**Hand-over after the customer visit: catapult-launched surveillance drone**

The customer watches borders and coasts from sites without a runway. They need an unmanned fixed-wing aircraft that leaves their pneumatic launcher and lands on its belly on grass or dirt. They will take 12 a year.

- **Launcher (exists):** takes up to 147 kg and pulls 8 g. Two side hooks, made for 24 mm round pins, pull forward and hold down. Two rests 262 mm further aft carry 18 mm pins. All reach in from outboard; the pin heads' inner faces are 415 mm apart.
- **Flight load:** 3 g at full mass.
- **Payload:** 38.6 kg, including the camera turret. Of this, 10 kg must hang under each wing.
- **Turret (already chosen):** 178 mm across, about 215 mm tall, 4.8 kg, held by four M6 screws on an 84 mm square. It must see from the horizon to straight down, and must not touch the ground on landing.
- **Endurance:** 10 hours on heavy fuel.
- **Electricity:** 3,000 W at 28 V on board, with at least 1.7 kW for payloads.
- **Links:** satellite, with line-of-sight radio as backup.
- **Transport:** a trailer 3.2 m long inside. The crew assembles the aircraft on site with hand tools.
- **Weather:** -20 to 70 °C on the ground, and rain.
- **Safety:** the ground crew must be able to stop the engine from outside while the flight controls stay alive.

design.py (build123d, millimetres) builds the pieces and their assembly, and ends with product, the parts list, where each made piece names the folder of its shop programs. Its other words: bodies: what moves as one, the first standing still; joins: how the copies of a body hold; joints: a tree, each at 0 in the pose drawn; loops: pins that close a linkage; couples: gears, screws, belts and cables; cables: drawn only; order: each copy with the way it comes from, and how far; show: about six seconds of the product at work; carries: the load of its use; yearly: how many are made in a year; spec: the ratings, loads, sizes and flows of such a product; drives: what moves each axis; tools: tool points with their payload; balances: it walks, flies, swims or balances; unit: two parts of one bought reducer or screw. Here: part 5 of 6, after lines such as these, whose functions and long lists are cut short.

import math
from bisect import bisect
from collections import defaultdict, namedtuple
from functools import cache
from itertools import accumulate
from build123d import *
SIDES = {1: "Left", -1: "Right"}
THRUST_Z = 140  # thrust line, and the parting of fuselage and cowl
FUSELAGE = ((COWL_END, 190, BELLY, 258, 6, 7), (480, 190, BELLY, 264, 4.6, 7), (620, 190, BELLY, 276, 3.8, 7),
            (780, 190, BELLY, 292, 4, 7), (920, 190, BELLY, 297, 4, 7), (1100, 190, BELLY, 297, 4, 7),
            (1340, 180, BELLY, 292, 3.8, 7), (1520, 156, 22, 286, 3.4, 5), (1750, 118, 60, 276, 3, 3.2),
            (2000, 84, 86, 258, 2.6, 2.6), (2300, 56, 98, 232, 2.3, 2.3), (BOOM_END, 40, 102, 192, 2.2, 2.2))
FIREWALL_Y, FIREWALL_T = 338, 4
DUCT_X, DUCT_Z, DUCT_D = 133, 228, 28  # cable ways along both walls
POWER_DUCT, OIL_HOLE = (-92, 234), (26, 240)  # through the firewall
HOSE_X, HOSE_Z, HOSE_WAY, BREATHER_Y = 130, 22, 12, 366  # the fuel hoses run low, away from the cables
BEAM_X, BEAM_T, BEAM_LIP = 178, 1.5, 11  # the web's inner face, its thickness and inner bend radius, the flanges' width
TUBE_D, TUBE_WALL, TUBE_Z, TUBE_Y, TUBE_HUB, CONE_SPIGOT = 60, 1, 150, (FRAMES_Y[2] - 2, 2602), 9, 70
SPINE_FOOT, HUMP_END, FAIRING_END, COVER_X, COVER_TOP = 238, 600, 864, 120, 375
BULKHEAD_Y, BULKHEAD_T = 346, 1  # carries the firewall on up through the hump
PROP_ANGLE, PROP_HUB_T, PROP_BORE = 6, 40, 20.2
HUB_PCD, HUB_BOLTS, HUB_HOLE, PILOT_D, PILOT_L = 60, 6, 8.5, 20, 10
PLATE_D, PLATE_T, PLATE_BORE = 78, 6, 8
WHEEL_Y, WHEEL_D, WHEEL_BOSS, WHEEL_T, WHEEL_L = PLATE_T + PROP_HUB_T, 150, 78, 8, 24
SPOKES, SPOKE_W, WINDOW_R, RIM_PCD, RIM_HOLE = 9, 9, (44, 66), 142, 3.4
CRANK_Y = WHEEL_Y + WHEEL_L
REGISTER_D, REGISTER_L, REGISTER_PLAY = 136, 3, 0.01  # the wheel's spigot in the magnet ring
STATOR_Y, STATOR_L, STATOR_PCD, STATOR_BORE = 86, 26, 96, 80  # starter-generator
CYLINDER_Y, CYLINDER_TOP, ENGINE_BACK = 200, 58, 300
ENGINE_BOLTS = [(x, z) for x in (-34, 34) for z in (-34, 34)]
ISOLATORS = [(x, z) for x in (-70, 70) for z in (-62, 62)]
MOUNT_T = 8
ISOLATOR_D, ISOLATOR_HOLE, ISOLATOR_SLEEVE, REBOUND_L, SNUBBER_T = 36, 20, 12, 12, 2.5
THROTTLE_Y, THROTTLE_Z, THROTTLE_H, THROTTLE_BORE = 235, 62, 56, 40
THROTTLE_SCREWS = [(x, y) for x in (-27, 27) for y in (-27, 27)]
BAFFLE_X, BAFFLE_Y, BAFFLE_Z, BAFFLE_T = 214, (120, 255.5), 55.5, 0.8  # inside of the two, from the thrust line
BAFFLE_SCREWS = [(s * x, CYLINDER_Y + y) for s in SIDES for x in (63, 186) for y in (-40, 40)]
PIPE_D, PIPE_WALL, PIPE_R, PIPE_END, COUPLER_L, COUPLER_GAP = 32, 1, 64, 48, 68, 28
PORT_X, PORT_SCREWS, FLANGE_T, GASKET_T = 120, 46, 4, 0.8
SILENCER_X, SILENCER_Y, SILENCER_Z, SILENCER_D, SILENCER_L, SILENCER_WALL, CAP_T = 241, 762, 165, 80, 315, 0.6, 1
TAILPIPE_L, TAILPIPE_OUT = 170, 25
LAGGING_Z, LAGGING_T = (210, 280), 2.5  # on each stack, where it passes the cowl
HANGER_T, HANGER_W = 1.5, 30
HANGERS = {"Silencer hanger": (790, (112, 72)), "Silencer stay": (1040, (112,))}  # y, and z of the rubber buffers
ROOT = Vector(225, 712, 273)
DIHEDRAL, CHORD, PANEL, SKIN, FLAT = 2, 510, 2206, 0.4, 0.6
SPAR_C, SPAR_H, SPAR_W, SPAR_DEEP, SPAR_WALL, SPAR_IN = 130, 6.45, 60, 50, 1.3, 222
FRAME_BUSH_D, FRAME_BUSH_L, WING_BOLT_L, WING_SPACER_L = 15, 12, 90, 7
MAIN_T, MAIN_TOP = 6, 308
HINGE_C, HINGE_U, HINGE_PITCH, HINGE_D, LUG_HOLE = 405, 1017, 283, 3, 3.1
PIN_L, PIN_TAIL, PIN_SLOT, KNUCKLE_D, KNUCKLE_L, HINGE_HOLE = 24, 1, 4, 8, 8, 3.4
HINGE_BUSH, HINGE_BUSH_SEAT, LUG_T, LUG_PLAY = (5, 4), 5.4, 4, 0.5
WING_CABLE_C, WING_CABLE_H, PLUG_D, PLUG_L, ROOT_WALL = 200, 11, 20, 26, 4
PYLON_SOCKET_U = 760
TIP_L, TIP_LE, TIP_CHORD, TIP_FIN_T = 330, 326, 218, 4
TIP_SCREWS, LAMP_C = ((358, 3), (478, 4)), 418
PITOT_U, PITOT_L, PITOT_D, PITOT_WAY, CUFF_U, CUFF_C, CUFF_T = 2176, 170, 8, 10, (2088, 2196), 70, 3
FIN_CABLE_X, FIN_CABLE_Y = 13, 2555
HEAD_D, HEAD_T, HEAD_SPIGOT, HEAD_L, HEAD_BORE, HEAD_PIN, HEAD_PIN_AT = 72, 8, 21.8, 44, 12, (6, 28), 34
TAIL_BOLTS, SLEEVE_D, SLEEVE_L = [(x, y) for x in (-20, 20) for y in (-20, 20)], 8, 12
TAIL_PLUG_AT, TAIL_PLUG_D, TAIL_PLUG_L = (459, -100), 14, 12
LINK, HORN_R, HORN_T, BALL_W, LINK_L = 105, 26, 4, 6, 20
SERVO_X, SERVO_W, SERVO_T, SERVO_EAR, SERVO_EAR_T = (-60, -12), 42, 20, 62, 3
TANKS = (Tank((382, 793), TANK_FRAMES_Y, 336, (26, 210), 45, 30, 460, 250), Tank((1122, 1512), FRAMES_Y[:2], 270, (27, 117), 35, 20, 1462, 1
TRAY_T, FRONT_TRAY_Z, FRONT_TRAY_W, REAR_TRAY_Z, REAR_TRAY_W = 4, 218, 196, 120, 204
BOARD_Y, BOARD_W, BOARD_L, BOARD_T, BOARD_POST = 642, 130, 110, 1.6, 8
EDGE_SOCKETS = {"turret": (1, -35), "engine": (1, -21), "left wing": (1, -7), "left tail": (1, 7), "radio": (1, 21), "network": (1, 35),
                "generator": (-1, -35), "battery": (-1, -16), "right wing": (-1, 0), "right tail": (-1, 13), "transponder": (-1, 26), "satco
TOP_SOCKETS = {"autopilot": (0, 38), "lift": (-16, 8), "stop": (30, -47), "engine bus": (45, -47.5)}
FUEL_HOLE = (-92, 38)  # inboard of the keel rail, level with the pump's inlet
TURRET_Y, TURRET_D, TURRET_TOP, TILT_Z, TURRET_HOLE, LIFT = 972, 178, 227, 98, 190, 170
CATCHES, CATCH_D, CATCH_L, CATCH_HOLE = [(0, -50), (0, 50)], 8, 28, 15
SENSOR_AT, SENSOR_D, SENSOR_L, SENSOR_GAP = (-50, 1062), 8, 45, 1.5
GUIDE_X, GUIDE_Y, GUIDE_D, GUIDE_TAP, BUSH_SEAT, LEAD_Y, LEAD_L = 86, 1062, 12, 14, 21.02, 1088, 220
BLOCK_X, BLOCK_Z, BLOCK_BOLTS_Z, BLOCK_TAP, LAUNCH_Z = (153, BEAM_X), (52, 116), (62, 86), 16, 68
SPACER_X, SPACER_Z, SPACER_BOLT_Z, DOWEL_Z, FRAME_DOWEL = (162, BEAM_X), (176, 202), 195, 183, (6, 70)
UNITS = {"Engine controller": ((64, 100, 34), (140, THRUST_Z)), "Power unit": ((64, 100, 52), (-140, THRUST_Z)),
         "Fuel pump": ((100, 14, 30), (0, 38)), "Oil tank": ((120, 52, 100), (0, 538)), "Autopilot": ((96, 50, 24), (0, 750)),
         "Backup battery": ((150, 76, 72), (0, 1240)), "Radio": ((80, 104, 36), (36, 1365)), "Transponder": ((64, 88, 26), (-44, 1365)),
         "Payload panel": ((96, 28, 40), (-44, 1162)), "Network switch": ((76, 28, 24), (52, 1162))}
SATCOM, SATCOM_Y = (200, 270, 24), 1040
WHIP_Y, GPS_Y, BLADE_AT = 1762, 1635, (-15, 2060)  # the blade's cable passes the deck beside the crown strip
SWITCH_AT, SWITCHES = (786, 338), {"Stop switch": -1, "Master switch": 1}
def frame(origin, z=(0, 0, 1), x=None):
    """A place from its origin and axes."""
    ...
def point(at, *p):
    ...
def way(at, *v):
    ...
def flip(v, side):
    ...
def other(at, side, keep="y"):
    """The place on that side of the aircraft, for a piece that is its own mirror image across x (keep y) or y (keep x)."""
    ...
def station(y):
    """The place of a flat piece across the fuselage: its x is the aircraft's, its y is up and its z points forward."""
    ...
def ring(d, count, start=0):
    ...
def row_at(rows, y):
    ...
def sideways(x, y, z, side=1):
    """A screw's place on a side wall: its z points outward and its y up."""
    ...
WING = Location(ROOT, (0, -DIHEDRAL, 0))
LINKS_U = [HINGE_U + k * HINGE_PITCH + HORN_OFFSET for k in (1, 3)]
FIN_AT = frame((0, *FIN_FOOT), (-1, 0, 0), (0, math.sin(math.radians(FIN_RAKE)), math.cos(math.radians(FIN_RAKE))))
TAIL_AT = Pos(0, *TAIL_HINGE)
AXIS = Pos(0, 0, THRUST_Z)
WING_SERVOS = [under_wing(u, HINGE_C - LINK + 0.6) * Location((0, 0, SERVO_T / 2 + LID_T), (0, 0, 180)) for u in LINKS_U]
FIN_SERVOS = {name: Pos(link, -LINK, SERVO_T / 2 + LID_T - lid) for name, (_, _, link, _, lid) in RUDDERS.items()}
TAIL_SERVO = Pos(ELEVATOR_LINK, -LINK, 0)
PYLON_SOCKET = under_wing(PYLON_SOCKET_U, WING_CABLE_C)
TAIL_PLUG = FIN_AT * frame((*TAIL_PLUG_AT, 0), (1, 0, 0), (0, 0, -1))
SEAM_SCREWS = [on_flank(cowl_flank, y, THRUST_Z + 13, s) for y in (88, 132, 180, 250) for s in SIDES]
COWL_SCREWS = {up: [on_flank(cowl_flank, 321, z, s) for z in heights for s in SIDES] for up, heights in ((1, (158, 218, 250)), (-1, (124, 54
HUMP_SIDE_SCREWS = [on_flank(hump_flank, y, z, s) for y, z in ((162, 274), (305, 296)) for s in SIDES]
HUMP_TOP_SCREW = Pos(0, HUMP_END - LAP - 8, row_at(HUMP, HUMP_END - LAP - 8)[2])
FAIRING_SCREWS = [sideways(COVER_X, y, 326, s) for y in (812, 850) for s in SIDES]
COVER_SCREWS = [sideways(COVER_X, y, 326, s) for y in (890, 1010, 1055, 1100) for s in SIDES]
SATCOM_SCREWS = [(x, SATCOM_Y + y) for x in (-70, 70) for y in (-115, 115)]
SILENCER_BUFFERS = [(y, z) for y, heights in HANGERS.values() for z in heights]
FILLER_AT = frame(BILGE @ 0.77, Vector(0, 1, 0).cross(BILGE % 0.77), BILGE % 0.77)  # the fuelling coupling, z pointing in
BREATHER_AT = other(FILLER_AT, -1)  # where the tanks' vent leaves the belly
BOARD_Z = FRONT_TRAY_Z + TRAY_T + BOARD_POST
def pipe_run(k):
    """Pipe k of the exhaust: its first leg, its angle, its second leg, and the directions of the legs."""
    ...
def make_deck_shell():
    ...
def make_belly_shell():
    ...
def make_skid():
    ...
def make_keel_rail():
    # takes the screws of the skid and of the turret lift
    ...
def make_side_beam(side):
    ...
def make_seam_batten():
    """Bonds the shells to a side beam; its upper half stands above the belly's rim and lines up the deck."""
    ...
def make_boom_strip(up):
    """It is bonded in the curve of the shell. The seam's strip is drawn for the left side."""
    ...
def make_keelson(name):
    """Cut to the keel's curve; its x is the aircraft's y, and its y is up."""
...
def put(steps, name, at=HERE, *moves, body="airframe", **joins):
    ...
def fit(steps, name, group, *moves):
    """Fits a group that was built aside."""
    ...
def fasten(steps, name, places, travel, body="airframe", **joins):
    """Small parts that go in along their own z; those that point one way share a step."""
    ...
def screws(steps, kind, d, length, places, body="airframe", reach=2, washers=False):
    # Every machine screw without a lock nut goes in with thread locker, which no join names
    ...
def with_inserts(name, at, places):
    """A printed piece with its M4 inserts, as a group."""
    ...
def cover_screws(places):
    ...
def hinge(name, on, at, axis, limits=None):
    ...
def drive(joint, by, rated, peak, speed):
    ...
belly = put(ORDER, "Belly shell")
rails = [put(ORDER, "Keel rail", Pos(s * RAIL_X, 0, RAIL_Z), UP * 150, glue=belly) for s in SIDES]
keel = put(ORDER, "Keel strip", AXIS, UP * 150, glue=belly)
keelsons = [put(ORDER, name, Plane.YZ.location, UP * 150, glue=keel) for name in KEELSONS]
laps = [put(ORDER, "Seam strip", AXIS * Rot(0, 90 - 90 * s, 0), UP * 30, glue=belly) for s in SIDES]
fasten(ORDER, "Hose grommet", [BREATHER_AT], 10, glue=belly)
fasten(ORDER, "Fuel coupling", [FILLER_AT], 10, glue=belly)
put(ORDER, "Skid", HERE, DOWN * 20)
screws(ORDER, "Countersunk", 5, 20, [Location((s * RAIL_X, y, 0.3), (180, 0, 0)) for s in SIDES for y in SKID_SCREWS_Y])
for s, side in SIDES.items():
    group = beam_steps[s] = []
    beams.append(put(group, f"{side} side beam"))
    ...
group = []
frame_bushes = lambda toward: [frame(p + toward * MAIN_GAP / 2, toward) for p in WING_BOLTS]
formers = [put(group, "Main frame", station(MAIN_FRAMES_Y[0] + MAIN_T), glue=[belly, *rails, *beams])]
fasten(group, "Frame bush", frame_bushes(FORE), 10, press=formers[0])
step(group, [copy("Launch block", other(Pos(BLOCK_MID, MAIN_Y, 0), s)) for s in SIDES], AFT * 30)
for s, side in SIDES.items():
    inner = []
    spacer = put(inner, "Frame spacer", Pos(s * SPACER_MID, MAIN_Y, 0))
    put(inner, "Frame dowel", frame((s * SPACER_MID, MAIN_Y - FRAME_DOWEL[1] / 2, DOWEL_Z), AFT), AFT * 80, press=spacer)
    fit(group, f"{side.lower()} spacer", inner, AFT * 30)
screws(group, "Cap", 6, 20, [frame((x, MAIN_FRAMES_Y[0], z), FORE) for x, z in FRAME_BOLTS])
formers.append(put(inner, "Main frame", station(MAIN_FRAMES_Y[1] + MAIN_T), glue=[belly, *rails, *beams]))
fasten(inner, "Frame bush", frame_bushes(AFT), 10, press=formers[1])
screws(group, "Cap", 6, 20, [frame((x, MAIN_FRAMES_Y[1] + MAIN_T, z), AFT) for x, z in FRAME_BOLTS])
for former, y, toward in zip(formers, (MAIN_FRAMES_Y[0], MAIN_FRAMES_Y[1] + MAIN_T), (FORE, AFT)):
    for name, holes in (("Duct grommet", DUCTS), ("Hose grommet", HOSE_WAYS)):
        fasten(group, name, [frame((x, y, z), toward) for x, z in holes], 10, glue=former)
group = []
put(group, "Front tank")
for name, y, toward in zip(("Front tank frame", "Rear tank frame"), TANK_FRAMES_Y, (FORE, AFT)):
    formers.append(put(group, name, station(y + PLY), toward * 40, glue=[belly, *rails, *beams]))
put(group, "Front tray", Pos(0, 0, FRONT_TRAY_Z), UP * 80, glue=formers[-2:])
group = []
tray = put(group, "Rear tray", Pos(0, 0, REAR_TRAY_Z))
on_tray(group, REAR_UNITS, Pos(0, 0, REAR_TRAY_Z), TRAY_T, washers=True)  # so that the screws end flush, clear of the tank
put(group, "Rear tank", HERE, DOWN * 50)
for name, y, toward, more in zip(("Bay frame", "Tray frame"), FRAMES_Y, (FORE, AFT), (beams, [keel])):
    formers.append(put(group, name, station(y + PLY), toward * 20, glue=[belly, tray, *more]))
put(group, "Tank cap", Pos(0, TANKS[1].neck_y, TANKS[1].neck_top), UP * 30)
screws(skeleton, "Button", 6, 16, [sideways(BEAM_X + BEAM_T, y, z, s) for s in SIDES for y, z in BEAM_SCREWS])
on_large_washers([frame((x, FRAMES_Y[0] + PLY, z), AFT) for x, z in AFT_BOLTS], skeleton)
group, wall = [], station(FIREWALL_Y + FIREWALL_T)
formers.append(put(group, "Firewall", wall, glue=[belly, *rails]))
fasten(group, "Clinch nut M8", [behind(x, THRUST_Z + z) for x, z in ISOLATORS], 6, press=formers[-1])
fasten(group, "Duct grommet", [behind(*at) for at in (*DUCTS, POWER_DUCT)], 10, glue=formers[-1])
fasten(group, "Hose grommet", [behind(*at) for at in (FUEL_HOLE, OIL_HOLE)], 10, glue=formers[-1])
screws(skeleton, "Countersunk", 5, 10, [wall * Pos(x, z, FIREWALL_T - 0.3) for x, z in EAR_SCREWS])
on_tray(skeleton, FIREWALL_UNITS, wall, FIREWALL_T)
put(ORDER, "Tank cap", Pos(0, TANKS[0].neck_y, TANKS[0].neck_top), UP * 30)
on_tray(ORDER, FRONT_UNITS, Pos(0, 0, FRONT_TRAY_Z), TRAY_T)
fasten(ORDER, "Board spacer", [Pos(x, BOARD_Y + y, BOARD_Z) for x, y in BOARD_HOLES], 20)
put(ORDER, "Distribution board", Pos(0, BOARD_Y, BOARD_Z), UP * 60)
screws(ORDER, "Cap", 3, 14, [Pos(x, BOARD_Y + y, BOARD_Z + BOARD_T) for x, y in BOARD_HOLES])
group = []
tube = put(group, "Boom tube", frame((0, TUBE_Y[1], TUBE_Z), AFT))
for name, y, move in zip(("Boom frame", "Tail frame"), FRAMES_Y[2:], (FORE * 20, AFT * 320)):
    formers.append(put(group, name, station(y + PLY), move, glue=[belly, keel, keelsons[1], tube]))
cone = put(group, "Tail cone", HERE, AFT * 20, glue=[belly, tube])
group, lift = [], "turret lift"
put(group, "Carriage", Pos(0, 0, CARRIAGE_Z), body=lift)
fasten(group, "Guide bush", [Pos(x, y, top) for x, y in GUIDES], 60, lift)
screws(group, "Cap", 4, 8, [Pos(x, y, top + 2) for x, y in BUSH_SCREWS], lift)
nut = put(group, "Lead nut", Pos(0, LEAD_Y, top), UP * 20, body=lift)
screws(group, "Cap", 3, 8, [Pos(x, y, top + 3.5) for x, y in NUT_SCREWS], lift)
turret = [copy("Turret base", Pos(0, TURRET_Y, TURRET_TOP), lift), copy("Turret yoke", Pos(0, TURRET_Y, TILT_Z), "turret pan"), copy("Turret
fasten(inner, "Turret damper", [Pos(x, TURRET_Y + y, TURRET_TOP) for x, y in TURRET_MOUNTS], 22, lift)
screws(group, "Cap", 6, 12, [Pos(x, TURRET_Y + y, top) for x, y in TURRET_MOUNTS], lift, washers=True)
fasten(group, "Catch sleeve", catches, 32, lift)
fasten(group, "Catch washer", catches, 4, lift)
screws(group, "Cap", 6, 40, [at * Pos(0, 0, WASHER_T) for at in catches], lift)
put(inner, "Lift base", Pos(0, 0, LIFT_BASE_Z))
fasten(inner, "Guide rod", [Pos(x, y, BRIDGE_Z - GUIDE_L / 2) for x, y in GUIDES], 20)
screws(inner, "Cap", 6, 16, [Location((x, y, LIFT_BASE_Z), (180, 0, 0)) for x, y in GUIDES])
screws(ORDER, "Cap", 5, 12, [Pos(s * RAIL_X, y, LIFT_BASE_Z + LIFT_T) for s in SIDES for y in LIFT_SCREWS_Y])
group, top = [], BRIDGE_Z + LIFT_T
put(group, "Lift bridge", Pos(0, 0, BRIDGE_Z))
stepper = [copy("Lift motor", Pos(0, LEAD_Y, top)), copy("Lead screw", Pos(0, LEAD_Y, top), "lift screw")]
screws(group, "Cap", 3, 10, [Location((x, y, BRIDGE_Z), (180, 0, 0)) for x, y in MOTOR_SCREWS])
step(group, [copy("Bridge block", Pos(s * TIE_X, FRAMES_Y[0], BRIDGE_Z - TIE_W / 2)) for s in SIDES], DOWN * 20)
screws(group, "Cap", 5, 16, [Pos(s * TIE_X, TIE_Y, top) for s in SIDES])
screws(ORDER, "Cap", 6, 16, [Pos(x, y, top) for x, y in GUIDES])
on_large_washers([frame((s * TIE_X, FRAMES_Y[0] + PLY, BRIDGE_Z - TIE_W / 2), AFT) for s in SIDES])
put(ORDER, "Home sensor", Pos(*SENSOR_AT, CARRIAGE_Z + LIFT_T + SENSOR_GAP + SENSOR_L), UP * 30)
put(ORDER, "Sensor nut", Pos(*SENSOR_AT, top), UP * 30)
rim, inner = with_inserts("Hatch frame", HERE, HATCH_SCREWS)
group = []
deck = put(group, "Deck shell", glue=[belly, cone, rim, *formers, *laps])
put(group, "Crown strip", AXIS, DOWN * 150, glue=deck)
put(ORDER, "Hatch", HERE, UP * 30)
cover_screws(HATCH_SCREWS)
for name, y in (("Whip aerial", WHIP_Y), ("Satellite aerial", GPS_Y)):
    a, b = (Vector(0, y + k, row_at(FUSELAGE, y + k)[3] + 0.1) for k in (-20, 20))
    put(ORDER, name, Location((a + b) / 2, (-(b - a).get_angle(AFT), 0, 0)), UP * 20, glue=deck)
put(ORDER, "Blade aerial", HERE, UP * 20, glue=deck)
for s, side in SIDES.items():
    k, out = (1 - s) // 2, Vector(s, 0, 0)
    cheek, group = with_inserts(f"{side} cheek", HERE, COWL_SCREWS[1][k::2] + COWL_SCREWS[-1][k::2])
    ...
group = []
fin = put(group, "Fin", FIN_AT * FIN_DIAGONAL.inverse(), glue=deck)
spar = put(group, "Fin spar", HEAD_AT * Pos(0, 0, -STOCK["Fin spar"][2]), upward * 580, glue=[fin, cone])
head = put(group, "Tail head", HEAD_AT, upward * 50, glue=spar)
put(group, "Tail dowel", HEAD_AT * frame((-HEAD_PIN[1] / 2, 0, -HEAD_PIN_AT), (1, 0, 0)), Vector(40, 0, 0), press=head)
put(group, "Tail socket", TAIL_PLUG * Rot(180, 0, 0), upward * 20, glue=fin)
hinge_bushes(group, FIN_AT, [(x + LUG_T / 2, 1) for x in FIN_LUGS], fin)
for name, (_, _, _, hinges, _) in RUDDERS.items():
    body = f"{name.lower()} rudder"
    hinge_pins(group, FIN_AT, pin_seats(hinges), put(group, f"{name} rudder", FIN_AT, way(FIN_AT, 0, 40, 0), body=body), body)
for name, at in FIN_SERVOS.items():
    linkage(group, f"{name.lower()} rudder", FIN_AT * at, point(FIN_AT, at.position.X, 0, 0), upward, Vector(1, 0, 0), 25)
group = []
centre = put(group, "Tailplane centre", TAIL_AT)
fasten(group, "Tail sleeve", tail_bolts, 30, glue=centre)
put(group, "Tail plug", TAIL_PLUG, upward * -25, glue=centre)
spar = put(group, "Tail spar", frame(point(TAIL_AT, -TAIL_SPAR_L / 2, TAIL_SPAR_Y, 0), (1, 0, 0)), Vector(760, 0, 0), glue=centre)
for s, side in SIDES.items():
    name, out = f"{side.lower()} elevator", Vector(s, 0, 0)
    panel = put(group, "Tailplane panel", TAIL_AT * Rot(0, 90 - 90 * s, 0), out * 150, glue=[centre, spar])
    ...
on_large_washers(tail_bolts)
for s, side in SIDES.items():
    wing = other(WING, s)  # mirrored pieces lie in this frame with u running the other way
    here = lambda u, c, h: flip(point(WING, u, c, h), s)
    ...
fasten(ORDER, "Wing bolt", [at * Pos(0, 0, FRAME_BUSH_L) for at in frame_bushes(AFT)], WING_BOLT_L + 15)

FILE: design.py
for name, ahead in (("Wing bolt spacer", 0), ("Washer M8", WING_SPACER_L), ("Lock nut M8", WING_SPACER_L + WASHER_T)):
    fasten(ORDER, name, [at * Pos(0, 0, FRAME_BUSH_L + ahead) for at in frame_bushes(FORE)], 22)

# The engine with its generator, cowl, propeller and exhausts
spin = lambda y: station(y) * Location((0, THRUST_Z, 0), (0, 0, -PROP_ANGLE))
group, mount = [], station(ENGINE_BACK + MOUNT_T) * Pos(0, THRUST_Z)
engine = [copy("Engine", AXIS), copy("Crankshaft", spin(CRANK_Y), "propeller")]
step(group, engine)
stator = station(STATOR_Y + STATOR_L) * Pos(0, THRUST_Z)
put(group, "Generator stator", stator, FORE * 90)
screws(group, "Cap", 5, 20, [stator * Pos(x, y, 8) for x, y in ring(STATOR_PCD, 4, 45)])
put(group, "Engine mount", mount, AFT * 20)
screws(group, "Cap", 8, 20, [mount * Location((x, z, 0), (180, 0, 0)) for x, z in ENGINE_BOLTS])
throttle_at = AXIS * Pos(0, THROTTLE_Y, THROTTLE_Z)
throttle = [copy("Throttle body", throttle_at), copy("Throttle butterfly", throttle_at * Location((0, 0, 29), (8, 0, 0)), "throttle")]
step(group, throttle, UP * 30)
screws(group, "Cap", 5, 16, [throttle_at * Pos(x, y, 6) for x, y in THROTTLE_SCREWS])
put(group, "Air filter", throttle_at * Pos(0, 0, THROTTLE_H - 8), UP * 30, clamp=throttle[0])
step(group, [copy("Engine isolator", wall * Pos(x, THRUST_Z + z, FIREWALL_T)) for x, z in ISOLATORS], AFT * 25)
fasten(group, "Rebound ring", [mount * Pos(x, z, MOUNT_T) for x, z in ISOLATORS], REBOUND_L + 2)
fit(ORDER, "engine", group, FORE * 60)
# Each bolt runs through its mount into the firewall, so that the engine stays on should the rubber fail
for x, z in ISOLATORS:
    put(ORDER, "Snubbing washer", mount * Pos(x, z, MOUNT_T + REBOUND_L), FORE * 2, Vector(0, 0, math.copysign(100, z)))
screws(ORDER, "Cap", 8, 65, [mount * Pos(x, z, MOUNT_T + REBOUND_L + SNUBBER_T) for x, z in ISOLATORS])
for name, at in (("Cooling baffle", AXIS), ("Lower baffle", AXIS * Rot(0, 180, 0))):
    group = []
    baffle = put(group, name, at)
    put(group, "Baffle seal", at, way(at, 0, 0, 70), glue=baffle)
    fit(ORDER, name.lower(), group, way(at, 0, 0, 200))
    screws(ORDER, "Cap", 4, 8, [at * Pos(x, y, BAFFLE_Z + BAFFLE_T) for x, y in BAFFLE_SCREWS])
group = []
put(group, "Spoked wheel", spin(CRANK_Y), body="propeller")
put(group, "Generator rotor", spin(CRANK_Y - REGISTER_L), AFT * 20, body="propeller")
screws(group, "Cap", 3, 12, [spin(CRANK_Y) * Pos(x, y, WHEEL_T) for x, y in ring(RIM_PCD, SPOKES, 90)], "propeller")
fit(ORDER, "generator rotor", group, FORE * 90)
put(ORDER, "Propeller", spin(PLATE_T + PROP_HUB_T / 2), FORE * 40, body="propeller")
put(ORDER, "Hub plate", spin(PLATE_T), FORE * 20, body="propeller")
screws(ORDER, "Cap", 8, 80, [spin(0) * Pos(x, y, 0) for x, y in ring(HUB_PCD, HUB_BOLTS)], "propeller")
hinge("propeller", "airframe", AXIS.position, FORE)
hinge("throttle", "airframe", point(throttle_at, 0, 0, 29), (1, 0, 0), (0, 80))
drive("propeller", engine, 30, 34, 39000)
drive("throttle", throttle, 0.5, 1, 200)
fit(ORDER, "lower cowl", with_inserts("Lower cowl", HERE, SEAM_SCREWS)[1], DOWN * 170)
fit(ORDER, "upper cowl", with_inserts("Upper cowl", HERE, HUMP_SIDE_SCREWS)[1], UP * 220)
cover_screws(SEAM_SCREWS + COWL_SCREWS[1] + COWL_SCREWS[-1])

# The covers
switches = {name: sideways(COVER_X + 0.6, *SWITCH_AT, s) for name, s in SWITCHES.items()}
fairing, group = with_inserts("Dorsal fairing", HERE, [HUMP_TOP_SCREW])
for name, at in switches.items():
    put(group, name, at, way(at, 0, 0, -30))
    put(group, "Switch nut", at, way(at, 0, 0, 20))
for name in LAPS:
    put(group, name, HERE, UP * 140, glue=fairing)
fit(ORDER, "dorsal fairing", group, UP * 120)
group = []
put(group, "Dorsal cover")
put(group, "Satcom terminal", Pos(0, SATCOM_Y, COVER_TOP - 9), FORE * 330)
screws(group, "Button", 4, 12, [Pos(x, y, COVER_TOP - 3) for x, y in SATCOM_SCREWS])
fit(ORDER, "dorsal cover", group, UP * 100)
group = []
hump = put(group, "Hump")
put(group, "Hump bulkhead", station(BULKHEAD_Y + BULKHEAD_T), DOWN * 150, glue=hump)
for s, side in SIDES.items():
    put(group, f"{side} hump barrier", HERE, Vector(s * 30, 0, 0), glue=hump)
fit(ORDER, "hump", group, UP * 160)
cover_screws(FAIRING_SCREWS + COVER_SCREWS + HUMP_SIDE_SCREWS + [HUMP_TOP_SCREW])

for s, side in SIDES.items():
    out, runs = Vector(s, 0, 0), [[flip(v, s) for v in pipe_run(k)[3:]] for k in range(3)]
    pipe_at = [frame(start, first, second - first * second.dot(first)) for start, first, second in runs]
    coupler_at = [frame(start - first * COUPLER_GAP / 2, first * k, UP.cross(first).cross(first) * -k) for k, (start, first, _) in zip((-1, 1), runs[1:])]
    put(ORDER, "Port gasket", AXIS * Pos(s * PORT_X, CYLINDER_Y, CYLINDER_TOP), UP * 68, out * 20, UP * 40)
    group, port = [], AXIS * Pos(s * PORT_X, CYLINDER_Y, CYLINDER_TOP + GASKET_T)
    flange = put(group, "Port flange", port)
    stack = put(group, "Exhaust stack", pipe_at[0], UP * 20, weld=flange)
    group.append({"put": [copy("Stack lagging", Pos(s * PORT_X, CYLINDER_Y, LAGGING_Z[1]), tie=stack)], "in_place": "wound"})
    fit(ORDER, f"{side.lower()} stack", group, UP * 68, out * 20, UP * 40)
    screws(ORDER, "Cap", 5, 12, [port * Pos(k * PORT_SCREWS / 2, 0, FLANGE_T) for k in (-1, 1)], reach=200)
    group = []
    pipe = put(group, "Exhaust pipe", pipe_at[1])
    for at in coupler_at:
        coupler = put(group, "Exhaust coupler", at, way(at, 0, 0, 30), weld=pipe)
        put(group, "Exhaust clip", at * Pos(0, 0, COUPLER_L / 2 - 8), way(at, 0, 0, 20), clamp=coupler)
    fit(ORDER, f"{side.lower()} pipe", group, runs[1][1] * 22, out * 60)
    fasten(ORDER, "Silencer buffer", [sideways(BEAM_X + BEAM_T, y, z, s) for y, z in SILENCER_BUFFERS], 40)
    group, can = [], frame((s * SILENCER_X, SILENCER_Y, SILENCER_Z), AFT, (1, 0, 0))
    body_copy = put(group, "Silencer can", can)
    caps = [put(group, "Silencer cap", can * Pos(0, 0, z), toward * 10, weld=body_copy) for z, toward in ((1.5, FORE), (SILENCER_L - CAP_T - 1.5, AFT))]
    put(group, "Silencer inlet", pipe_at[2], FORE * 40, weld=caps[0])
    put(group, "Tailpipe", can * Pos(0, 0, SILENCER_L + TAILPIPE_OUT - TAILPIPE_L), AFT * TAILPIPE_L, weld=caps[1])
    hanger_x = BEAM_X + BEAM_T + BUFFERS["Silencer buffer"][1]
    for name, (y, _) in HANGERS.items():
        put(group, name, sideways(hanger_x, y, 0, s), out * -10, weld=body_copy)
    fit(ORDER, f"{side.lower()} silencer", group, runs[2][1] * 24, out * 60)
    screws(ORDER, "Cap", 6, 8, [sideways(hanger_x + HANGER_T, y, z, s) for y, z in SILENCER_BUFFERS], washers=True)
for name, p in LAUNCH_PINS.items():
    fasten(ORDER, name, [sideways(BEAM_X + BEAM_T, p["y"], LAUNCH_Z, s) for s in SIDES], 40)


# ---- Cables and hoses ----
# Supply rails
#   Generator, three phases, 3 kW, 87 A each: stator to the power unit, which rectifies it, by three single cores of 16 mm2.
#   Starter, 25 V, 120 A for seconds: two cores of 16 mm2 from the battery's 125 A fuse to the power unit. They also carry the 4 A charge.
#   Payload, 28 V, 70 A: two cores of 16 mm2 from the power unit's fused outlet to the payload panel, which feeds the bay and, at 10 A each, the pylons.
#       All these cores are 8 across, insulated for 200 C and rated 130 A; they lose 8 W a metre at most in flight.
#   Flight rail, 28 V, 22 A, on 2 x 4 mm2: power unit to board J1 and a 30 A fuse. It has no relay. The battery backs it up through J2, a 30 A fuse
#       and an ideal diode (U2, Q1, Q2), which loses 0.8 W at 22 A.
#   Switched rail, 28 V, 6.2 A: the flight rail through relay K1. The stop switch (J3) opens its coil on the ground; in an emergency in flight the autopilot or
#       the radio does, each by a wire of its own to Q3. That cuts ignition, fuel, throttle, starter, turret and lift, and leaves the controls
#       for the glide. The master switch shuts the battery off, and so cuts the servos too.
#       Before landing the autopilot stops the engine through its controller, over the CAN bus on J16, so that starter and lift stay alive.
#   Logic, 5 V, 0.01 A: regulator U1, for the stepper driver.
# Loads, each on a fused and keyed 9 A socket
#   J4 engine controller, 3 A, switched; it fires both plugs, feeds injector, throttle servo, fuel and oil pumps at 12 V, reads the crank sensor,
#       and hands the CAN pair and its own supply, as the start enable, on to the power unit
#   J16 the engine's CAN bus and cut wire, to the autopilot's third port
#   J5, J9 left and right wing, 3.2 A each, by the root connectors: two aileron servos of 1.5 A, the tip lamp, and on the left the pitot probe
#   J6, J14 left and right tail, 3 A each: a rudder servo and, by the connector on the fin, an elevator servo. Each servo has its driver and encoder inside
#   J7 radio, 0.9 A, with its cut wire; J10 transponder, 0.4 A; J11 satellite terminal, 1.4 A; J15 network switch, 0.2 A
#   J8 turret, 2.2 A, switched, with its own pan and tilt drivers
#   J12 autopilot, 0.3 A; it gives step, direction and enable to driver A1 (switched, fused at 2 A), which runs the lift motor at 1 A on J13,
#       and reads the lift's home sensor
# Data
#   Two CAN buses of 500 kbit/s, left and right. Each runs from wing tip to elevator, in and out of each servo, with a terminator plug at both ends
#   A third CAN bus serves only engine controller and power unit, so that no fault in wing or tail reaches the throttle
#   Ethernet, 100 Mbit/s: the network switch links turret, radio, satellite terminal, autopilot and payload panel, and carries the video
# Fuel is pumped in and out at the coupling in the belly; it fills the front tank, then the rear one, and the breather shows when both are full.
#   The engine draws on the front tank, which draws on the rear one: so that empties first, and the centre of gravity stays forward.
# Cables and hoses are tied to the frames and end in keyed plugs or clips, which are not drawn
CABLES, CORE_D, CORE_PITCH = [], 8, 8.4
WIRE, POWER, DATA, COAX, HOSE = "black rubber", "#b8451f rubber", "#2f6f9f rubber", "#7a5a3a rubber", "#d8c84a rubber"


def run(d, corners, body="airframe"):
    """Points with their directions along straight legs, the corners rounded to five diameters where there is room."""
    corners = [Vector(c) for c in corners]
    legs = [b - a for a, b in zip(corners, corners[1:])]
    room = [leg.length / (1 if k in (0, len(legs) - 1) else 2) for k, leg in enumerate(legs)]
    marks = [(corners[0], legs[0])]
    for k, (a, b) in enumerate(zip(legs, legs[1:])):
        back = min(max(5 * d * math.tan(math.radians(a.get_angle(b) / 2)), 2 * d), room[k], room[k + 1])
        marks += [(corners[k + 1] - a.normalized() * back, a), (corners[k + 1] + b.normalized() * back, b)]
    marks.append((corners[-1], legs[-1]))
    return [[body, xyz(p), xyz(v.normalized())] for k, (p, v) in enumerate(marks) if k == 0 or (p - marks[k - 1][0]).length > 0.5]


def cable(d, finish, *corners):
    CABLES.append({"d": d, "finish": finish, "through": run(d, corners)})


def beside(corners, offsets):
    """The corners of a core that keeps so many pitches beside a path and above it; the last leg runs straight down."""
    corners = [Vector(c) for c in corners]
    sides = [(b - a).cross(UP).normalized() for a, b in zip(corners[:-2], corners[1:])]
    mitres = [(u + v) / (1 + u.dot(v)) for u, v in zip([sides[0], *sides, sides[-1]], [*sides, sides[-1], sides[-1]])]
    return [p + (v * out + UP * up) * CORE_PITCH for p, v, (out, up) in zip(corners, mitres, offsets)]


def lane(side, k, y):
    """One of seven ways through a duct."""
    x, z = [*ring(16, 6), (0, 0)][k]
    return Vector(side * (DUCT_X + x), y, DUCT_Z + z)

def from_edge(socket, k, y):
    """From a socket at the board's edge into its duct, and along that to y."""
    side, at = EDGE_SOCKETS[socket]
    start, down = Vector(side * BOARD_W / 2, BOARD_Y + at, BOARD_Z + BOARD_T + 4), lane(side, k, BOARD_Y + at + math.copysign(70, y - BOARD_Y))
    return start, Vector(down.X, start.Y, start.Z), down, lane(side, k, y)


def from_top(socket, z):
    x, y = TOP_SOCKETS[socket]
    return Vector(x, BOARD_Y + y, BOARD_Z + BOARD_T), Vector(x, BOARD_Y + y, z)


def onto(name, floor, x, rise):
    """Down onto the socket of a unit on a tray."""
    (_, l, h), (x0, y0) = UNITS[name]
    end = Vector(x0 + x, y0 + l / 2 - 12, floor + TRAY_T + h)
    return end + UP * rise, end


def onto_wall(name, x, y, z):
    """Down from z onto the socket of a unit on the firewall."""
    (_, l, _), (x0, z0) = UNITS[name]
    return Vector(x0 + x, y, z), Vector(x0 + x, y, z0 + l / 2 + 6)


def into_servo(at, socket, reach=28):
    """Into one of its two sockets, 1 or -1."""
    return point(at, SERVO_X[0] - reach, 6 * socket, 0), point(at, SERVO_X[0], 6 * socket, 0)


def from_switch(port, rise):
    return onto("Network switch", REAR_TRAY_Z, 11 * port - 27, rise)[::-1]


# Engine bay
phases = [*((0, y, 200.5) for y in (STATOR_Y + STATOR_L, 121, 140)), (0, 176, 229), (-67, 204, 222), (-67, 250, 222), *onto_wall("Power unit", 6, 299, 222)]
for k in (-1, 0, 1):
    cable(CORE_D, POWER, *beside(phases, [(k, 0)] * len(phases)))
cable(7, POWER, *from_edge("generator", 4, 400), *onto_wall("Power unit", 11, 317, lane(-1, 4, 0).Z))
cable(5, WIRE, *from_edge("engine", 6, 400), *onto_wall("Engine controller", -7, 320, DUCT_Z))
cable(4, WIRE, (50, THROTTLE_Y, 231), (85, THROTTLE_Y + 5, 231), (100, 290, 226), *onto_wall("Engine controller", -14, 313, 226))
cable(4, WIRE, (56, 275, 165), (100, 275, 165), (100, 275, 214), *onto_wall("Engine controller", 0, 313, 214))
cable(4, WIRE, (140, 322, 90), (140, 322, 38), (50, 322, 38))
cable(5, POWER, (172, 320, 160), (242, 310, 160), (242, 262, 182), (242, CYLINDER_Y, 182), (242, CYLINDER_Y, 151))
cable(5, POWER, (108, 320, 116), (92, 320, 116), (92, 272, 116), (92, 272, 70), (-72, 272, 70), (-104, 266, 100), (-242, 266, 100), (-242, CYLINDER_Y, 100), (-242, CYLINDER_Y, 129))
cable(4, WIRE, *onto_wall("Engine controller", -15, 328, 248)[::-1], *onto_wall("Power unit", -10, 328, 248))
oil_way = lambda x, y: (OIL_HOLE[0] + x, y, OIL_HOLE[1])
cable(3, WIRE, *onto_wall("Engine controller", 10, 313, 240)[::-1], oil_way(2, 313), oil_way(2, 512))
cable(4, HOSE, oil_way(-1.6, 512), oil_way(-1.6, 290), (OIL_HOLE[0] - 1.6, 290, THRUST_Z + THROTTLE_Z))
nipple = lambda k, x: (x, TANKS[k].neck_y, TANKS[k].neck_top + 5)
from_front = lambda s: (nipple(0, s * 36), nipple(0, s * 66), (s * 62, 410, 237), (s * 62, BREATHER_Y, 237))
from_rear = lambda s: (nipple(1, s * 36), nipple(1, s * 120), (s * HOSE_X, 1095, 155), (s * HOSE_X, 1095, HOSE_Z))
cable(6, HOSE, *from_front(-1), point(FILLER_AT, 0, 0, 90), point(FILLER_AT, 0, 0, 36))
cable(6, HOSE, point(FILLER_AT, -18, 0, 16), point(FILLER_AT, -27, 0, 16), *((FUEL_HOLE[0], y, FUEL_HOLE[1]) for y in (BREATHER_Y, 320)), (-50, 320, 38))
cable(6, HOSE, *from_front(1), (HOSE_X - 30, BREATHER_Y + 6, 90), (HOSE_X, 384, HOSE_Z), *from_rear(1)[::-1])
cable(6, HOSE, nipple(1, -36), nipple(1, -90), (-104, 1400, 236), (-108, 1330, 236), *from_rear(-1)[2:], (-HOSE_X, 386, HOSE_Z), (-70, 376, 40),
      point(BREATHER_AT, 0, 0, 60), point(BREATHER_AT, 0, 0, -8))
cable(6, HOSE, (20, 308, 38), (20, 262, 38), (20, 262, THRUST_Z - THROTTLE_Z))

# Fuselage
cable(7, POWER, *from_edge("battery", 6, 1190), *onto("Backup battery", REAR_TRAY_Z, -55, 42))
# The four heavy cores pass the grommet two by two, lie abreast on the front tray, and run aft two by two again, the starter's above the payload's
tray_top = FRONT_TRAY_Z + TRAY_T + CORE_PITCH / 2
ahead = [(POWER_DUCT[0], 366, POWER_DUCT[1]), (-86, 410, 233)]
on_front_tray = [(-82, 460, tray_top), (-82, 725, tray_top), (-67, 790, tray_top), (-67, 892, 222)]
astern = [(-143, 935, 200), (-143, 1100, 200)]
for k, unit, turn in ((-0.5, "Payload panel", (-143, 1164, 196)), (0.5, "Backup battery", (-136, 1228, 222))):
    path = [*ahead, *on_front_tray, *astern, turn, *onto(unit, REAR_TRAY_Z, -30, 30)]
    for i in (-0.5, 0.5):
        offsets = [(i, k)] * len(ahead) + [(2 * i + k, 0)] * len(on_front_tray) + [(i, k)] * len(astern) + [(i, 0)] * 3
        top, socket = onto_wall("Power unit", -10 - k * CORE_PITCH, 310 - i * CORE_PITCH, POWER_DUCT[1] + k * CORE_PITCH)
        cable(CORE_D, POWER, socket, top, (POWER_DUCT[0] + i * CORE_PITCH, top.Y, top.Z), *beside(path, offsets))
cable(3, WIRE, *onto_wall("Power unit", 3, 326, lane(-1, 5, 0).Z)[::-1], lane(-1, 5, 400), lane(-1, 5, 1190), *onto("Backup battery", REAR_TRAY_Z, -10, 50))  # the thermistor's pair
cable(4, WIRE, *from_top("engine bus", 290), *onto("Autopilot", FRONT_TRAY_Z, 15, 44))
cable(4, WIRE, *from_edge("radio", 4, 1290), *onto("Radio", REAR_TRAY_Z, 20, 50))
cable(4, WIRE, *from_edge("transponder", 4, 1290), *onto("Transponder", REAR_TRAY_Z, -10, 60))
cable(5, WIRE, *from_edge("satcom", 2, 906), (-84, 906, 272), (-84, 930, 300), (-84, 930, COVER_TOP - 9 - SATCOM[2]))
cable(5, WIRE, *from_top("autopilot", 280), *onto("Autopilot", FRONT_TRAY_Z, 0, 35))
cable(3, WIRE, *from_top("stop", 335), (-60, SWITCH_AT[0], 335), point(switches["Stop switch"], 0, 0, -18))
cable(3, WIRE, point(switches["Master switch"], 0, 0, -18), (72, SWITCH_AT[0], 334), (76, 1000, 330), (99, 1096, 330), (99, 1096, 240), (99, 1160, 240),
      *onto("Backup battery", REAR_TRAY_Z, 55, 40))
cable(4, WIRE, *from_edge("network", 0, 1140), *from_switch(5, 50)[::-1])
cable(4, DATA, *onto("Autopilot", FRONT_TRAY_Z, 30, 24)[::-1], (80, 746, 256), lane(1, 2, 746), lane(1, 2, 1140), *from_switch(4, 60)[::-1])
cable(4, DATA, *from_switch(2, 75), (92, 1146, 228), (92, 1103, 228), (92, 1103, COVER_TOP - 9 - SATCOM[2]))
cable(4, DATA, *from_switch(1, 80), *onto("Radio", REAR_TRAY_Z, 0, 60))
cable(4, DATA, *from_switch(0, 50), *onto("Payload panel", REAR_TRAY_Z, 34, 34))
cable(4, WIRE, *from_top("lift", 322), (60, 800, 322), (60, 1020, 322), (60, LEAD_Y, 300), (21, LEAD_Y, 300))
sensor_top = PLACES["Home sensor"][0].position
cable(3, WIRE, sensor_top, (*SENSOR_AT, 324), (SENSOR_AT[0], 800, 324), *onto("Autopilot", FRONT_TRAY_Z, -25, 50))
# The turret's two leads hang in a rolling loop beside the lift
for k, finish, fixed in ((-1, WIRE, (*from_edge("turret", 5, 945), lane(1, 5, 945) + DOWN * 25)),
                         (1, DATA, (*from_switch(3, 62), (146, 1146, 210), (146, 945, 210), (146, 945, 190)))):
    CABLES.append({"d": 5, "finish": finish, "through": [
        *run(5, fixed), *run(5, ((125 + 3 * k, 1017 - 3 * k, 238), (125 + 3 * k, 1017 - 3 * k, 268), (0, TURRET_Y - 3 * k, 268), (0, TURRET_Y - 3 * k, TURRET_TOP + 8)), lift)]})
stub_end = lambda name: point(PLACES[name][0], 0, 0, -10)
cable(3, COAX, (48, 738, 232), lane(1, 3, 738), lane(1, 3, 1290), (40, 1480, 225), stub_end("Satellite aerial") + DOWN * 40, stub_end("Satellite aerial"))
cable(3, COAX, *onto("Radio", REAR_TRAY_Z, -20, 40)[::-1], stub_end("Whip aerial") + DOWN * 60, stub_end("Whip aerial"))
cable(3, COAX, (-44, 1321, 138), (-44, 1298, 138), (-44, 1298, 222), (*BLADE_AT, 222), (*BLADE_AT, row_at(FUSELAGE, BLADE_AT[1])[3] - 0.8))

# Wings
for s, side in SIDES.items():
    here = lambda u, c, h: flip(point(WING, u, c, h), s)
    start = lambda k: (here(PLUG_L, WING_CABLE_C + k[0], WING_CABLE_H + k[1]), lambda u: here(u, WING_CABLE_C + k[0], WING_CABLE_H + k[1]))
    cable(6, WIRE, *from_edge(f"{side.lower()} wing", 1, ROOT.Y + WING_CABLE_C), here(-85, WING_CABLE_C, WING_CABLE_H), here(-PLUG_L - 0.3, WING_CABLE_C, WING_CABLE_H))
    cable(5, WIRE, *onto("Payload panel", REAR_TRAY_Z, 8 * s + 6, 68)[::-1], (s * 149, 1146, 232), (s * 149, ROOT.Y + WING_CABLE_C + 7, 232),
          here(-85, WING_CABLE_C + 7, WING_CABLE_H), here(-PLUG_L - 0.3, WING_CABLE_C + 6, WING_CABLE_H))
    plug, along_wing = start((-5, 0))
    cable(5, WIRE, plug, along_wing(PYLON_SOCKET_U), flip(point(WING * PYLON_SOCKET, 0, 0, 12), s))
    plug, along_wing = start((5, 0))
    lead = [plug]
    for at, u in zip(WING_SERVOS, LINKS_U):
        socket = lambda k, reach: [flip(p, s) for p in into_servo(WING * at, k, reach)]
        cable(4, WIRE, *lead, along_wing(u + 88), *socket(1, 28))
        lead = [*socket(-1, 37)[::-1], along_wing(u + 97)]
    if s > 0:
        cable(4, WIRE, *lead, along_wing(PITOT_U - 14), here(PITOT_U, 185, SPAR_H), here(PITOT_U, 85, SPAR_H), here(PITOT_U, 50, 0), here(PITOT_U, 24, 0))
    plug, along_wing = start((0, 0))
    cable(3, WIRE, plug, along_wing(PANEL + 40), here(PANEL + 150, 400, 1), here(PANEL + 290, LAMP_C, 2), here(PANEL + TIP_L + TIP_FIN_T, LAMP_C, 4))

# Tail. The two leads are laid in the open belly, and plugged in at the servos' hatches
in_fin = lambda *p: point(FIN_AT, *p)
for (s, side), k, at, way_up in zip(SIDES.items(), (6, 3), FIN_SERVOS.values(), (((18, 4 - LINK, -5),), ((22, -170, 4), (135, -165, 4), (190, 6 - LINK, 0)))):
    x, foot = s * FIN_CABLE_X, at.position.X + SERVO_X[0] - 26
    cable(5, WIRE, *from_edge(f"{side.lower()} tail", k, 1290), (s * 20, 1600, 200), (s * 20, 2340, 194), (x, FIN_CABLE_Y, TUBE_Z + TUBE_D / 2 + 2), (x, FIN_CABLE_Y, 214),
          *(in_fin(*p) for p in way_up), *into_servo(FIN_AT * at, 1, 14))
    cable(4, WIRE, *into_servo(FIN_AT * at, -1, 24)[::-1], in_fin(foot, -155, -4 * s), in_fin(360, -155, -4 * s), point(TAIL_PLUG, 2.2 * s, 0, -45),
          point(TAIL_PLUG, 2.2 * s, 0, -TAIL_PLUG_L))
    cable(4, WIRE, point(TAIL_PLUG, 2.2 * s, 0, TAIL_PLUG_L), point(TAIL_PLUG, 2.2 * s, 0, 26), point(TAIL_AT, s * 70, -155, 3), *into_servo(TAIL_AT * other(TAIL_SERVO, s, "x"), -1))

if __name__ == "__main__":
    assembly = Compound(children=[
        PLACES["Belly shell"][0] * make_belly_shell(),  # Belly shell-1
        *[at * make_keel_rail() for at in PLACES["Keel rail"]],  # Keel rail
        PLACES["Keel strip"][0] * make_boom_strip(-1),  # Keel strip-1
        PLACES["Front keelson"][0] * make_keelson("Front keelson"),  # Front keelson-1
        PLACES["Rear keelson"][0] * make_keelson("Rear keelson"),  # Rear keelson-1
        *[at * make_boom_strip(0) for at in PLACES["Seam strip"]],  # Seam strip
        *[at * make_grommet(HOSE_WAY, MAIN_T) for at in PLACES["Hose grommet"]],  # Hose grommet
        PLACES["Fuel coupling"][0] * make_fuel_coupling(),  # Fuel coupling-1
        PLACES["Skid"][0] * make_skid(),  # Skid-1
        *[at * make_screw("Countersunk", 5, 20) for at in PLACES["Countersunk screw M5x20"]],  # Countersunk screw M5x20
        PLACES["Left side beam"][0] * make_side_beam(1),  # Left side beam-1
        *[at * make_clinch_nut(5) for at in PLACES["Clinch nut M5"]],  # Clinch nut M5
        *[at * make_clinch_nut(6) for at in PLACES["Clinch nut M6"]],  # Clinch nut M6
        *[at * make_aft_block() for at in PLACES["Aft block"]],  # Aft block
        *[at * make_seam_batten() for at in PLACES["Seam batten"]],  # Seam batten
        PLACES["Right side beam"][0] * make_side_beam(-1),  # Right side beam-1
        *[at * make_main_frame() for at in PLACES["Main frame"]],  # Main frame
        *[at * make_frame_bush() for at in PLACES["Frame bush"]],  # Frame bush
        *[at * make_launch_block() for at in PLACES["Launch block"]],  # Launch block
        *[at * make_frame_spacer() for at in PLACES["Frame spacer"]],  # Frame spacer
        *[at * make_dowel(*FRAME_DOWEL) for at in PLACES["Frame dowel"]],  # Frame dowel
        *[at * make_screw("Cap", 6, 20) for at in PLACES["Cap screw M6x20"]],  # Cap screw M6x20
        *[at * make_grommet(DUCT_D, MAIN_T) for at in PLACES["Duct grommet"]],  # Duct grommet
        PLACES["Front tank"][0] * make_tank(0),  # Front tank-1
        PLACES["Front tank frame"][0] * make_tank_frame(0),  # Front tank frame-1
        PLACES["Rear tank frame"][0] * make_tank_frame(1),  # Rear tank frame-1
        PLACES["Front tray"][0] * make_front_tray(),  # Front tray-1
        PLACES["Rear tray"][0] * make_rear_tray(),  # Rear tray-1
        PLACES["Backup battery"][0] * make_unit("Backup battery"),  # Backup battery-1
        *[at * make_washer(*SMALL_WASHER) for at in PLACES["Washer M4"]],  # Washer M4
        *[at * make_screw("Cap", 4, 8) for at in PLACES["Cap screw M4x8"]],  # Cap screw M4x8
        PLACES["Radio"][0] * make_unit("Radio"),  # Radio-1
        PLACES["Transponder"][0] * make_unit("Transponder"),  # Transponder-1
        PLACES["Payload panel"][0] * make_unit("Payload panel"),  # Payload panel-1
        PLACES["Network switch"][0] * make_unit("Network switch"),  # Network switch-1
        PLACES["Rear tank"][0] * make_tank(1),  # Rear tank-1
        PLACES["Bay frame"][0] * make_frame(0),  # Bay frame-1
        PLACES["Tray frame"][0] * make_frame(1),  # Tray frame-1
        *[at * make_tank_cap() for at in PLACES["Tank cap"]],  # Tank cap
        *[at * make_screw("Button", 6, 16) for at in PLACES["Button screw M6x16"]],  # Button screw M6x16
        PLACES["Firewall"][0] * make_firewall(),  # Firewall-1
        *[at * make_clinch_nut(8) for at in PLACES["Clinch nut M8"]],  # Clinch nut M8
        *[at * make_screw("Countersunk", 5, 10) for at in PLACES["Countersunk screw M5x10"]],  # Countersunk screw M5x10
        PLACES["Engine controller"][0] * make_unit("Engine controller"),  # Engine controller-1
        PLACES["Power unit"][0] * make_unit("Power unit"),  # Power unit-1
        PLACES["Fuel pump"][0] * make_unit("Fuel pump"),  # Fuel pump-1
        PLACES["Oil tank"][0] * make_unit("Oil tank"),  # Oil tank-1
        PLACES["Autopilot"][0] * make_unit("Autopilot"),  # Autopilot-1
        *[at * make_round(6, BOARD_POST, 3.2) for at in PLACES["Board spacer"]],  # Board spacer
        PLACES["Distribution board"][0] * make_distribution_board(),  # Distribution board-1
        *[at * make_screw("Cap", 3, 14) for at in PLACES["Cap screw M3x14"]],  # Cap screw M3x14
        PLACES["Boom tube"][0] * make_round(TUBE_D, TUBE_Y[1] - TUBE_Y[0], TUBE_D - 2 * TUBE_WALL),  # Boom tube-1
        PLACES["Boom frame"][0] * make_frame(2),  # Boom frame-1
        PLACES["Tail frame"][0] * make_frame(3),  # Tail frame-1
        PLACES["Tail cone"][0] * make_tail_cone(),  # Tail cone-1
        PLACES["Carriage"][0] * make_carriage(),  # Carriage-1
        *[at * make_guide_bush() for at in PLACES["Guide bush"]],  # Guide bush
        PLACES["Lead nut"][0] * make_lead_nut(),  # Lead nut-1
        *[at * make_screw("Cap", 3, 8) for at in PLACES["Cap screw M3x8"]],  # Cap screw M3x8
        PLACES["Turret base"][0] * make_turret_base(),  # Turret base-1
        PLACES["Turret yoke"][0] * make_turret_yoke(),  # Turret yoke-1
        PLACES["Turret head"][0] * make_turret_head(),  # Turret head-1
        *[at * make_buffer(*BUFFERS["Turret damper"][:4]) for at in PLACES["Turret damper"]],  # Turret damper
        *[at * make_washer(6, 12, WASHER_T) for at in PLACES["Washer M6"]],  # Washer M6
        *[at * make_screw("Cap", 6, 12) for at in PLACES["Cap screw M6x12"]],  # Cap screw M6x12
        *[at * make_round(CATCH_D, CATCH_L, 6.2) for at in PLACES["Catch sleeve"]],  # Catch sleeve
        *[at * make_washer(6, 18, WASHER_T) for at in PLACES["Catch washer"]],  # Catch washer
        *[at * make_screw("Cap", 6, 40) for at in PLACES["Cap screw M6x40"]],  # Cap screw M6x40
        PLACES["Lift base"][0] * make_lift_base(),  # Lift base-1
        *[at * make_guide_rod() for at in PLACES["Guide rod"]],  # Guide rod
        *[at * make_screw("Cap", 6, 16) for at in PLACES["Cap screw M6x16"]],  # Cap screw M6x16
        *[at * make_screw("Cap", 5, 12) for at in PLACES["Cap screw M5x12"]],  # Cap screw M5x12
        PLACES["Lift bridge"][0] * make_lift_bridge(),  # Lift bridge-1
        PLACES["Lift motor"][0] * make_lift_motor(),  # Lift motor-1
        PLACES["Lead screw"][0] * make_lead_screw(),  # Lead screw-1
        *[at * make_screw("Cap", 3, 10) for at in PLACES["Cap screw M3x10"]],  # Cap screw M3x10
        *[at * make_bridge_block() for at in PLACES["Bridge block"]],  # Bridge block
        *[at * make_screw("Cap", 5, 16) for at in PLACES["Cap screw M5x16"]],  # Cap screw M5x16
        *[at * make_washer(*LARGE_WASHER) for at in PLACES["Large washer"]],  # Large washer
        *[at * make_screw("Cap", 5, 20) for at in PLACES["Cap screw M5x20"]],  # Cap screw M5x20
        PLACES["Home sensor"][0] * make_round(SENSOR_D, SENSOR_L),  # Home sensor-1
        PLACES["Sensor nut"][0] * make_thin_nut(8, 13, 4),  # Sensor nut-1
        PLACES["Hatch frame"][0] * make_hatch_frame(),  # Hatch frame-1
        *[at * make_insert(4, 6) for at in PLACES["Insert M4"]],  # Insert M4
        PLACES["Deck shell"][0] * make_deck_shell(),  # Deck shell-1
        PLACES["Crown strip"][0] * make_boom_strip(1),  # Crown strip-1
        PLACES["Hatch"][0] * make_hatch(),  # Hatch-1
        *[at * make_screw("Button", 4, 10) for at in PLACES["Button screw M4x10"]],  # Button screw M4x10
        PLACES["Whip aerial"][0] * make_aerial(26, 16, 250),  # Whip aerial-1
        PLACES["Satellite aerial"][0] * make_aerial(56, 10, 0),  # Satellite aerial-1
        PLACES["Blade aerial"][0] * make_blade_aerial(),  # Blade aerial-1
        PLACES["Left cheek"][0] * make_cheek(1),  # Left cheek-1

        *[at * make_vent_screen() for at in PLACES["Vent screen"]],  # Vent screen
        *[at * make_screw("Tapping", 2.9, 9.5) for at in PLACES["Tapping screw 2.9x9.5"]],  # Tapping screw 2.9x9.5
        PLACES["Left heat barrier"][0] * make_heat_barrier(1),  # Left heat barrier-1
        PLACES["Left root fairing"][0] * make_root_fairing(1),  # Left root fairing-1
        *[at * make_wing_plug(False) for at in PLACES["Root socket"]],  # Root socket
        PLACES["Right cheek"][0] * make_cheek(-1),  # Right cheek-1
        PLACES["Right heat barrier"][0] * make_heat_barrier(-1),  # Right heat barrier-1
        PLACES["Right root fairing"][0] * make_root_fairing(-1),  # Right root fairing-1
        PLACES["Fin"][0] * make_fin(),  # Fin-1
        PLACES["Fin spar"][0] * make_length("Fin spar"),  # Fin spar-1
        PLACES["Tail head"][0] * make_tail_head(),  # Tail head-1
        PLACES["Tail dowel"][0] * make_dowel(*HEAD_PIN),  # Tail dowel-1
        PLACES["Tail socket"][0] * make_tail_plug(False),  # Tail socket-1
        PLACES["Lower rudder"][0] * make_rudder("Lower"),  # Lower rudder-1
        PLACES["Upper rudder"][0] * make_rudder("Upper"),  # Upper rudder-1
        *[at * make_round(*HINGE_BUSH, HINGE_D + 0.06) for at in PLACES["Hinge bush"]],  # Hinge bush
        *[at * make_dowel(HINGE_D, PIN_L) for at in PLACES["Hinge pin"]],  # Hinge pin
        *[at * make_servo_case() for at in PLACES["Servo case"]],  # Servo case
        *[at * make_servo_arm() for at in PLACES["Servo arm"]],  # Servo arm
        *[at * make_servo_lid() for at in PLACES["Servo lid"]],  # Servo lid
        *[at * make_screw("Tapping", 2.9, 13) for at in PLACES["Tapping screw 2.9x13"]],  # Tapping screw 2.9x13
        *[at * make_round(3, PUSHROD_L) for at in PLACES["Pushrod"]],  # Pushrod
        *[at * make_thin_nut(3, 5.5, 2.4) for at in PLACES["Jam nut"]],  # Jam nut
        *[at * make_ball_link() for at in PLACES["Ball link"]],  # Ball link
        *[at * make_link_ball() for at in PLACES["Link ball"]],  # Link ball
        *[at * make_screw("Cap", 3, 16) for at in PLACES["Cap screw M3x16"]],  # Cap screw M3x16
        *[at * make_lock_nut(3) for at in PLACES["Lock nut M3"]],  # Lock nut M3
        PLACES["Tailplane centre"][0] * make_tailplane_centre(),  # Tailplane centre-1
        *[at * make_round(SLEEVE_D, SLEEVE_L, 5.3) for at in PLACES["Tail sleeve"]],  # Tail sleeve
        PLACES["Tail plug"][0] * make_tail_plug(True),  # Tail plug-1
        PLACES["Tail spar"][0] * make_length("Tail spar"),  # Tail spar-1
        *[at * make_tailplane_panel() for at in PLACES["Tailplane panel"]],  # Tailplane panel
        PLACES["Left elevator"][0] * make_elevator(1),  # Left elevator-1
        PLACES["Right elevator"][0] * make_elevator(-1),  # Right elevator-1
        *[at * make_main_spar() for at in PLACES["Main spar"]],  # Main spar
        *[at * make_spar_liner() for at in PLACES["Spar liner"]],  # Spar liner
        *[at * make_hardpoint() for at in PLACES["Hardpoint"]],  # Hardpoint
        *[at * make_spar_doubler() for at in PLACES["Spar doubler"]],  # Spar doubler
        *[at * make_cap_strip() for at in PLACES["Cap strip"]],  # Cap strip
        *[at * make_spar_bush() for at in PLACES["Spar bush"]],  # Spar bush
        *[at * make_grommet(PITOT_WAY, SPAR_WALL + 1) for at in PLACES["Spar grommet"]],  # Spar grommet
        *[at * make_nose_rib() for at in PLACES["Nose rib"]],  # Nose rib
        *[at * make_wing_rib(True) for at in PLACES["Root rib"]],  # Root rib
        *[at * make_wing_rib() for at in PLACES["Wing rib"]],  # Wing rib
        *[at * make_hinge_rib() for at in PLACES["Hinge rib"]],  # Hinge rib
        *[at * make_wing_plug(True) for at in PLACES["Wing plug"]],  # Wing plug
        *[at * make_length("Rear spar") for at in PLACES["Rear spar"]],  # Rear spar
        PLACES["Left lower skin"][0] * make_wing_skin(-1, 1),  # Left lower skin-1
        *[at * make_servo_bay() for at in PLACES["Servo bay"]],  # Servo bay
        *[at * make_pylon_socket() for at in PLACES["Pylon socket"]],  # Pylon socket
        *[at * make_rear_core("Inner") for at in PLACES["Inner core"]],  # Inner core
        *[at * make_rear_core("Outer") for at in PLACES["Outer core"]],  # Outer core
        *[at * make_rear_core("Servo", 1) for at in PLACES["Left servo core"]],  # Left servo core
        *[at * make_aileron_web() for at in PLACES["Aileron web"]],  # Aileron web
        *[at * make_nose_strip() for at in PLACES["Nose strip"]],  # Nose strip
        *[at * make_nose_core() for at in PLACES["Nose core"]],  # Nose core
        *[at * make_cap_core() for at in PLACES["Cap core"]],  # Cap core
        PLACES["Left upper skin"][0] * make_wing_skin(1, 1),  # Left upper skin-1
        PLACES["Left wing tip"][0] * make_wing_tip(1),  # Left wing tip-1
        *[at * make_aileron(1) for at in PLACES["Left aileron"]],  # Left aileron
        *[at * make_skin_plug() for at in PLACES["Skin plug"]],  # Skin plug
        *[at * make_screw("Tapping", 2.9, 6.5) for at in PLACES["Tapping screw 2.9x6.5"]],  # Tapping screw 2.9x6.5
        PLACES["Pitot cuff"][0] * make_pitot_cuff(),  # Pitot cuff-1
        PLACES["Pitot probe"][0] * make_pitot_probe(),  # Pitot probe-1
        *[at * make_tip_fin() for at in PLACES["Tip fin"]],  # Tip fin
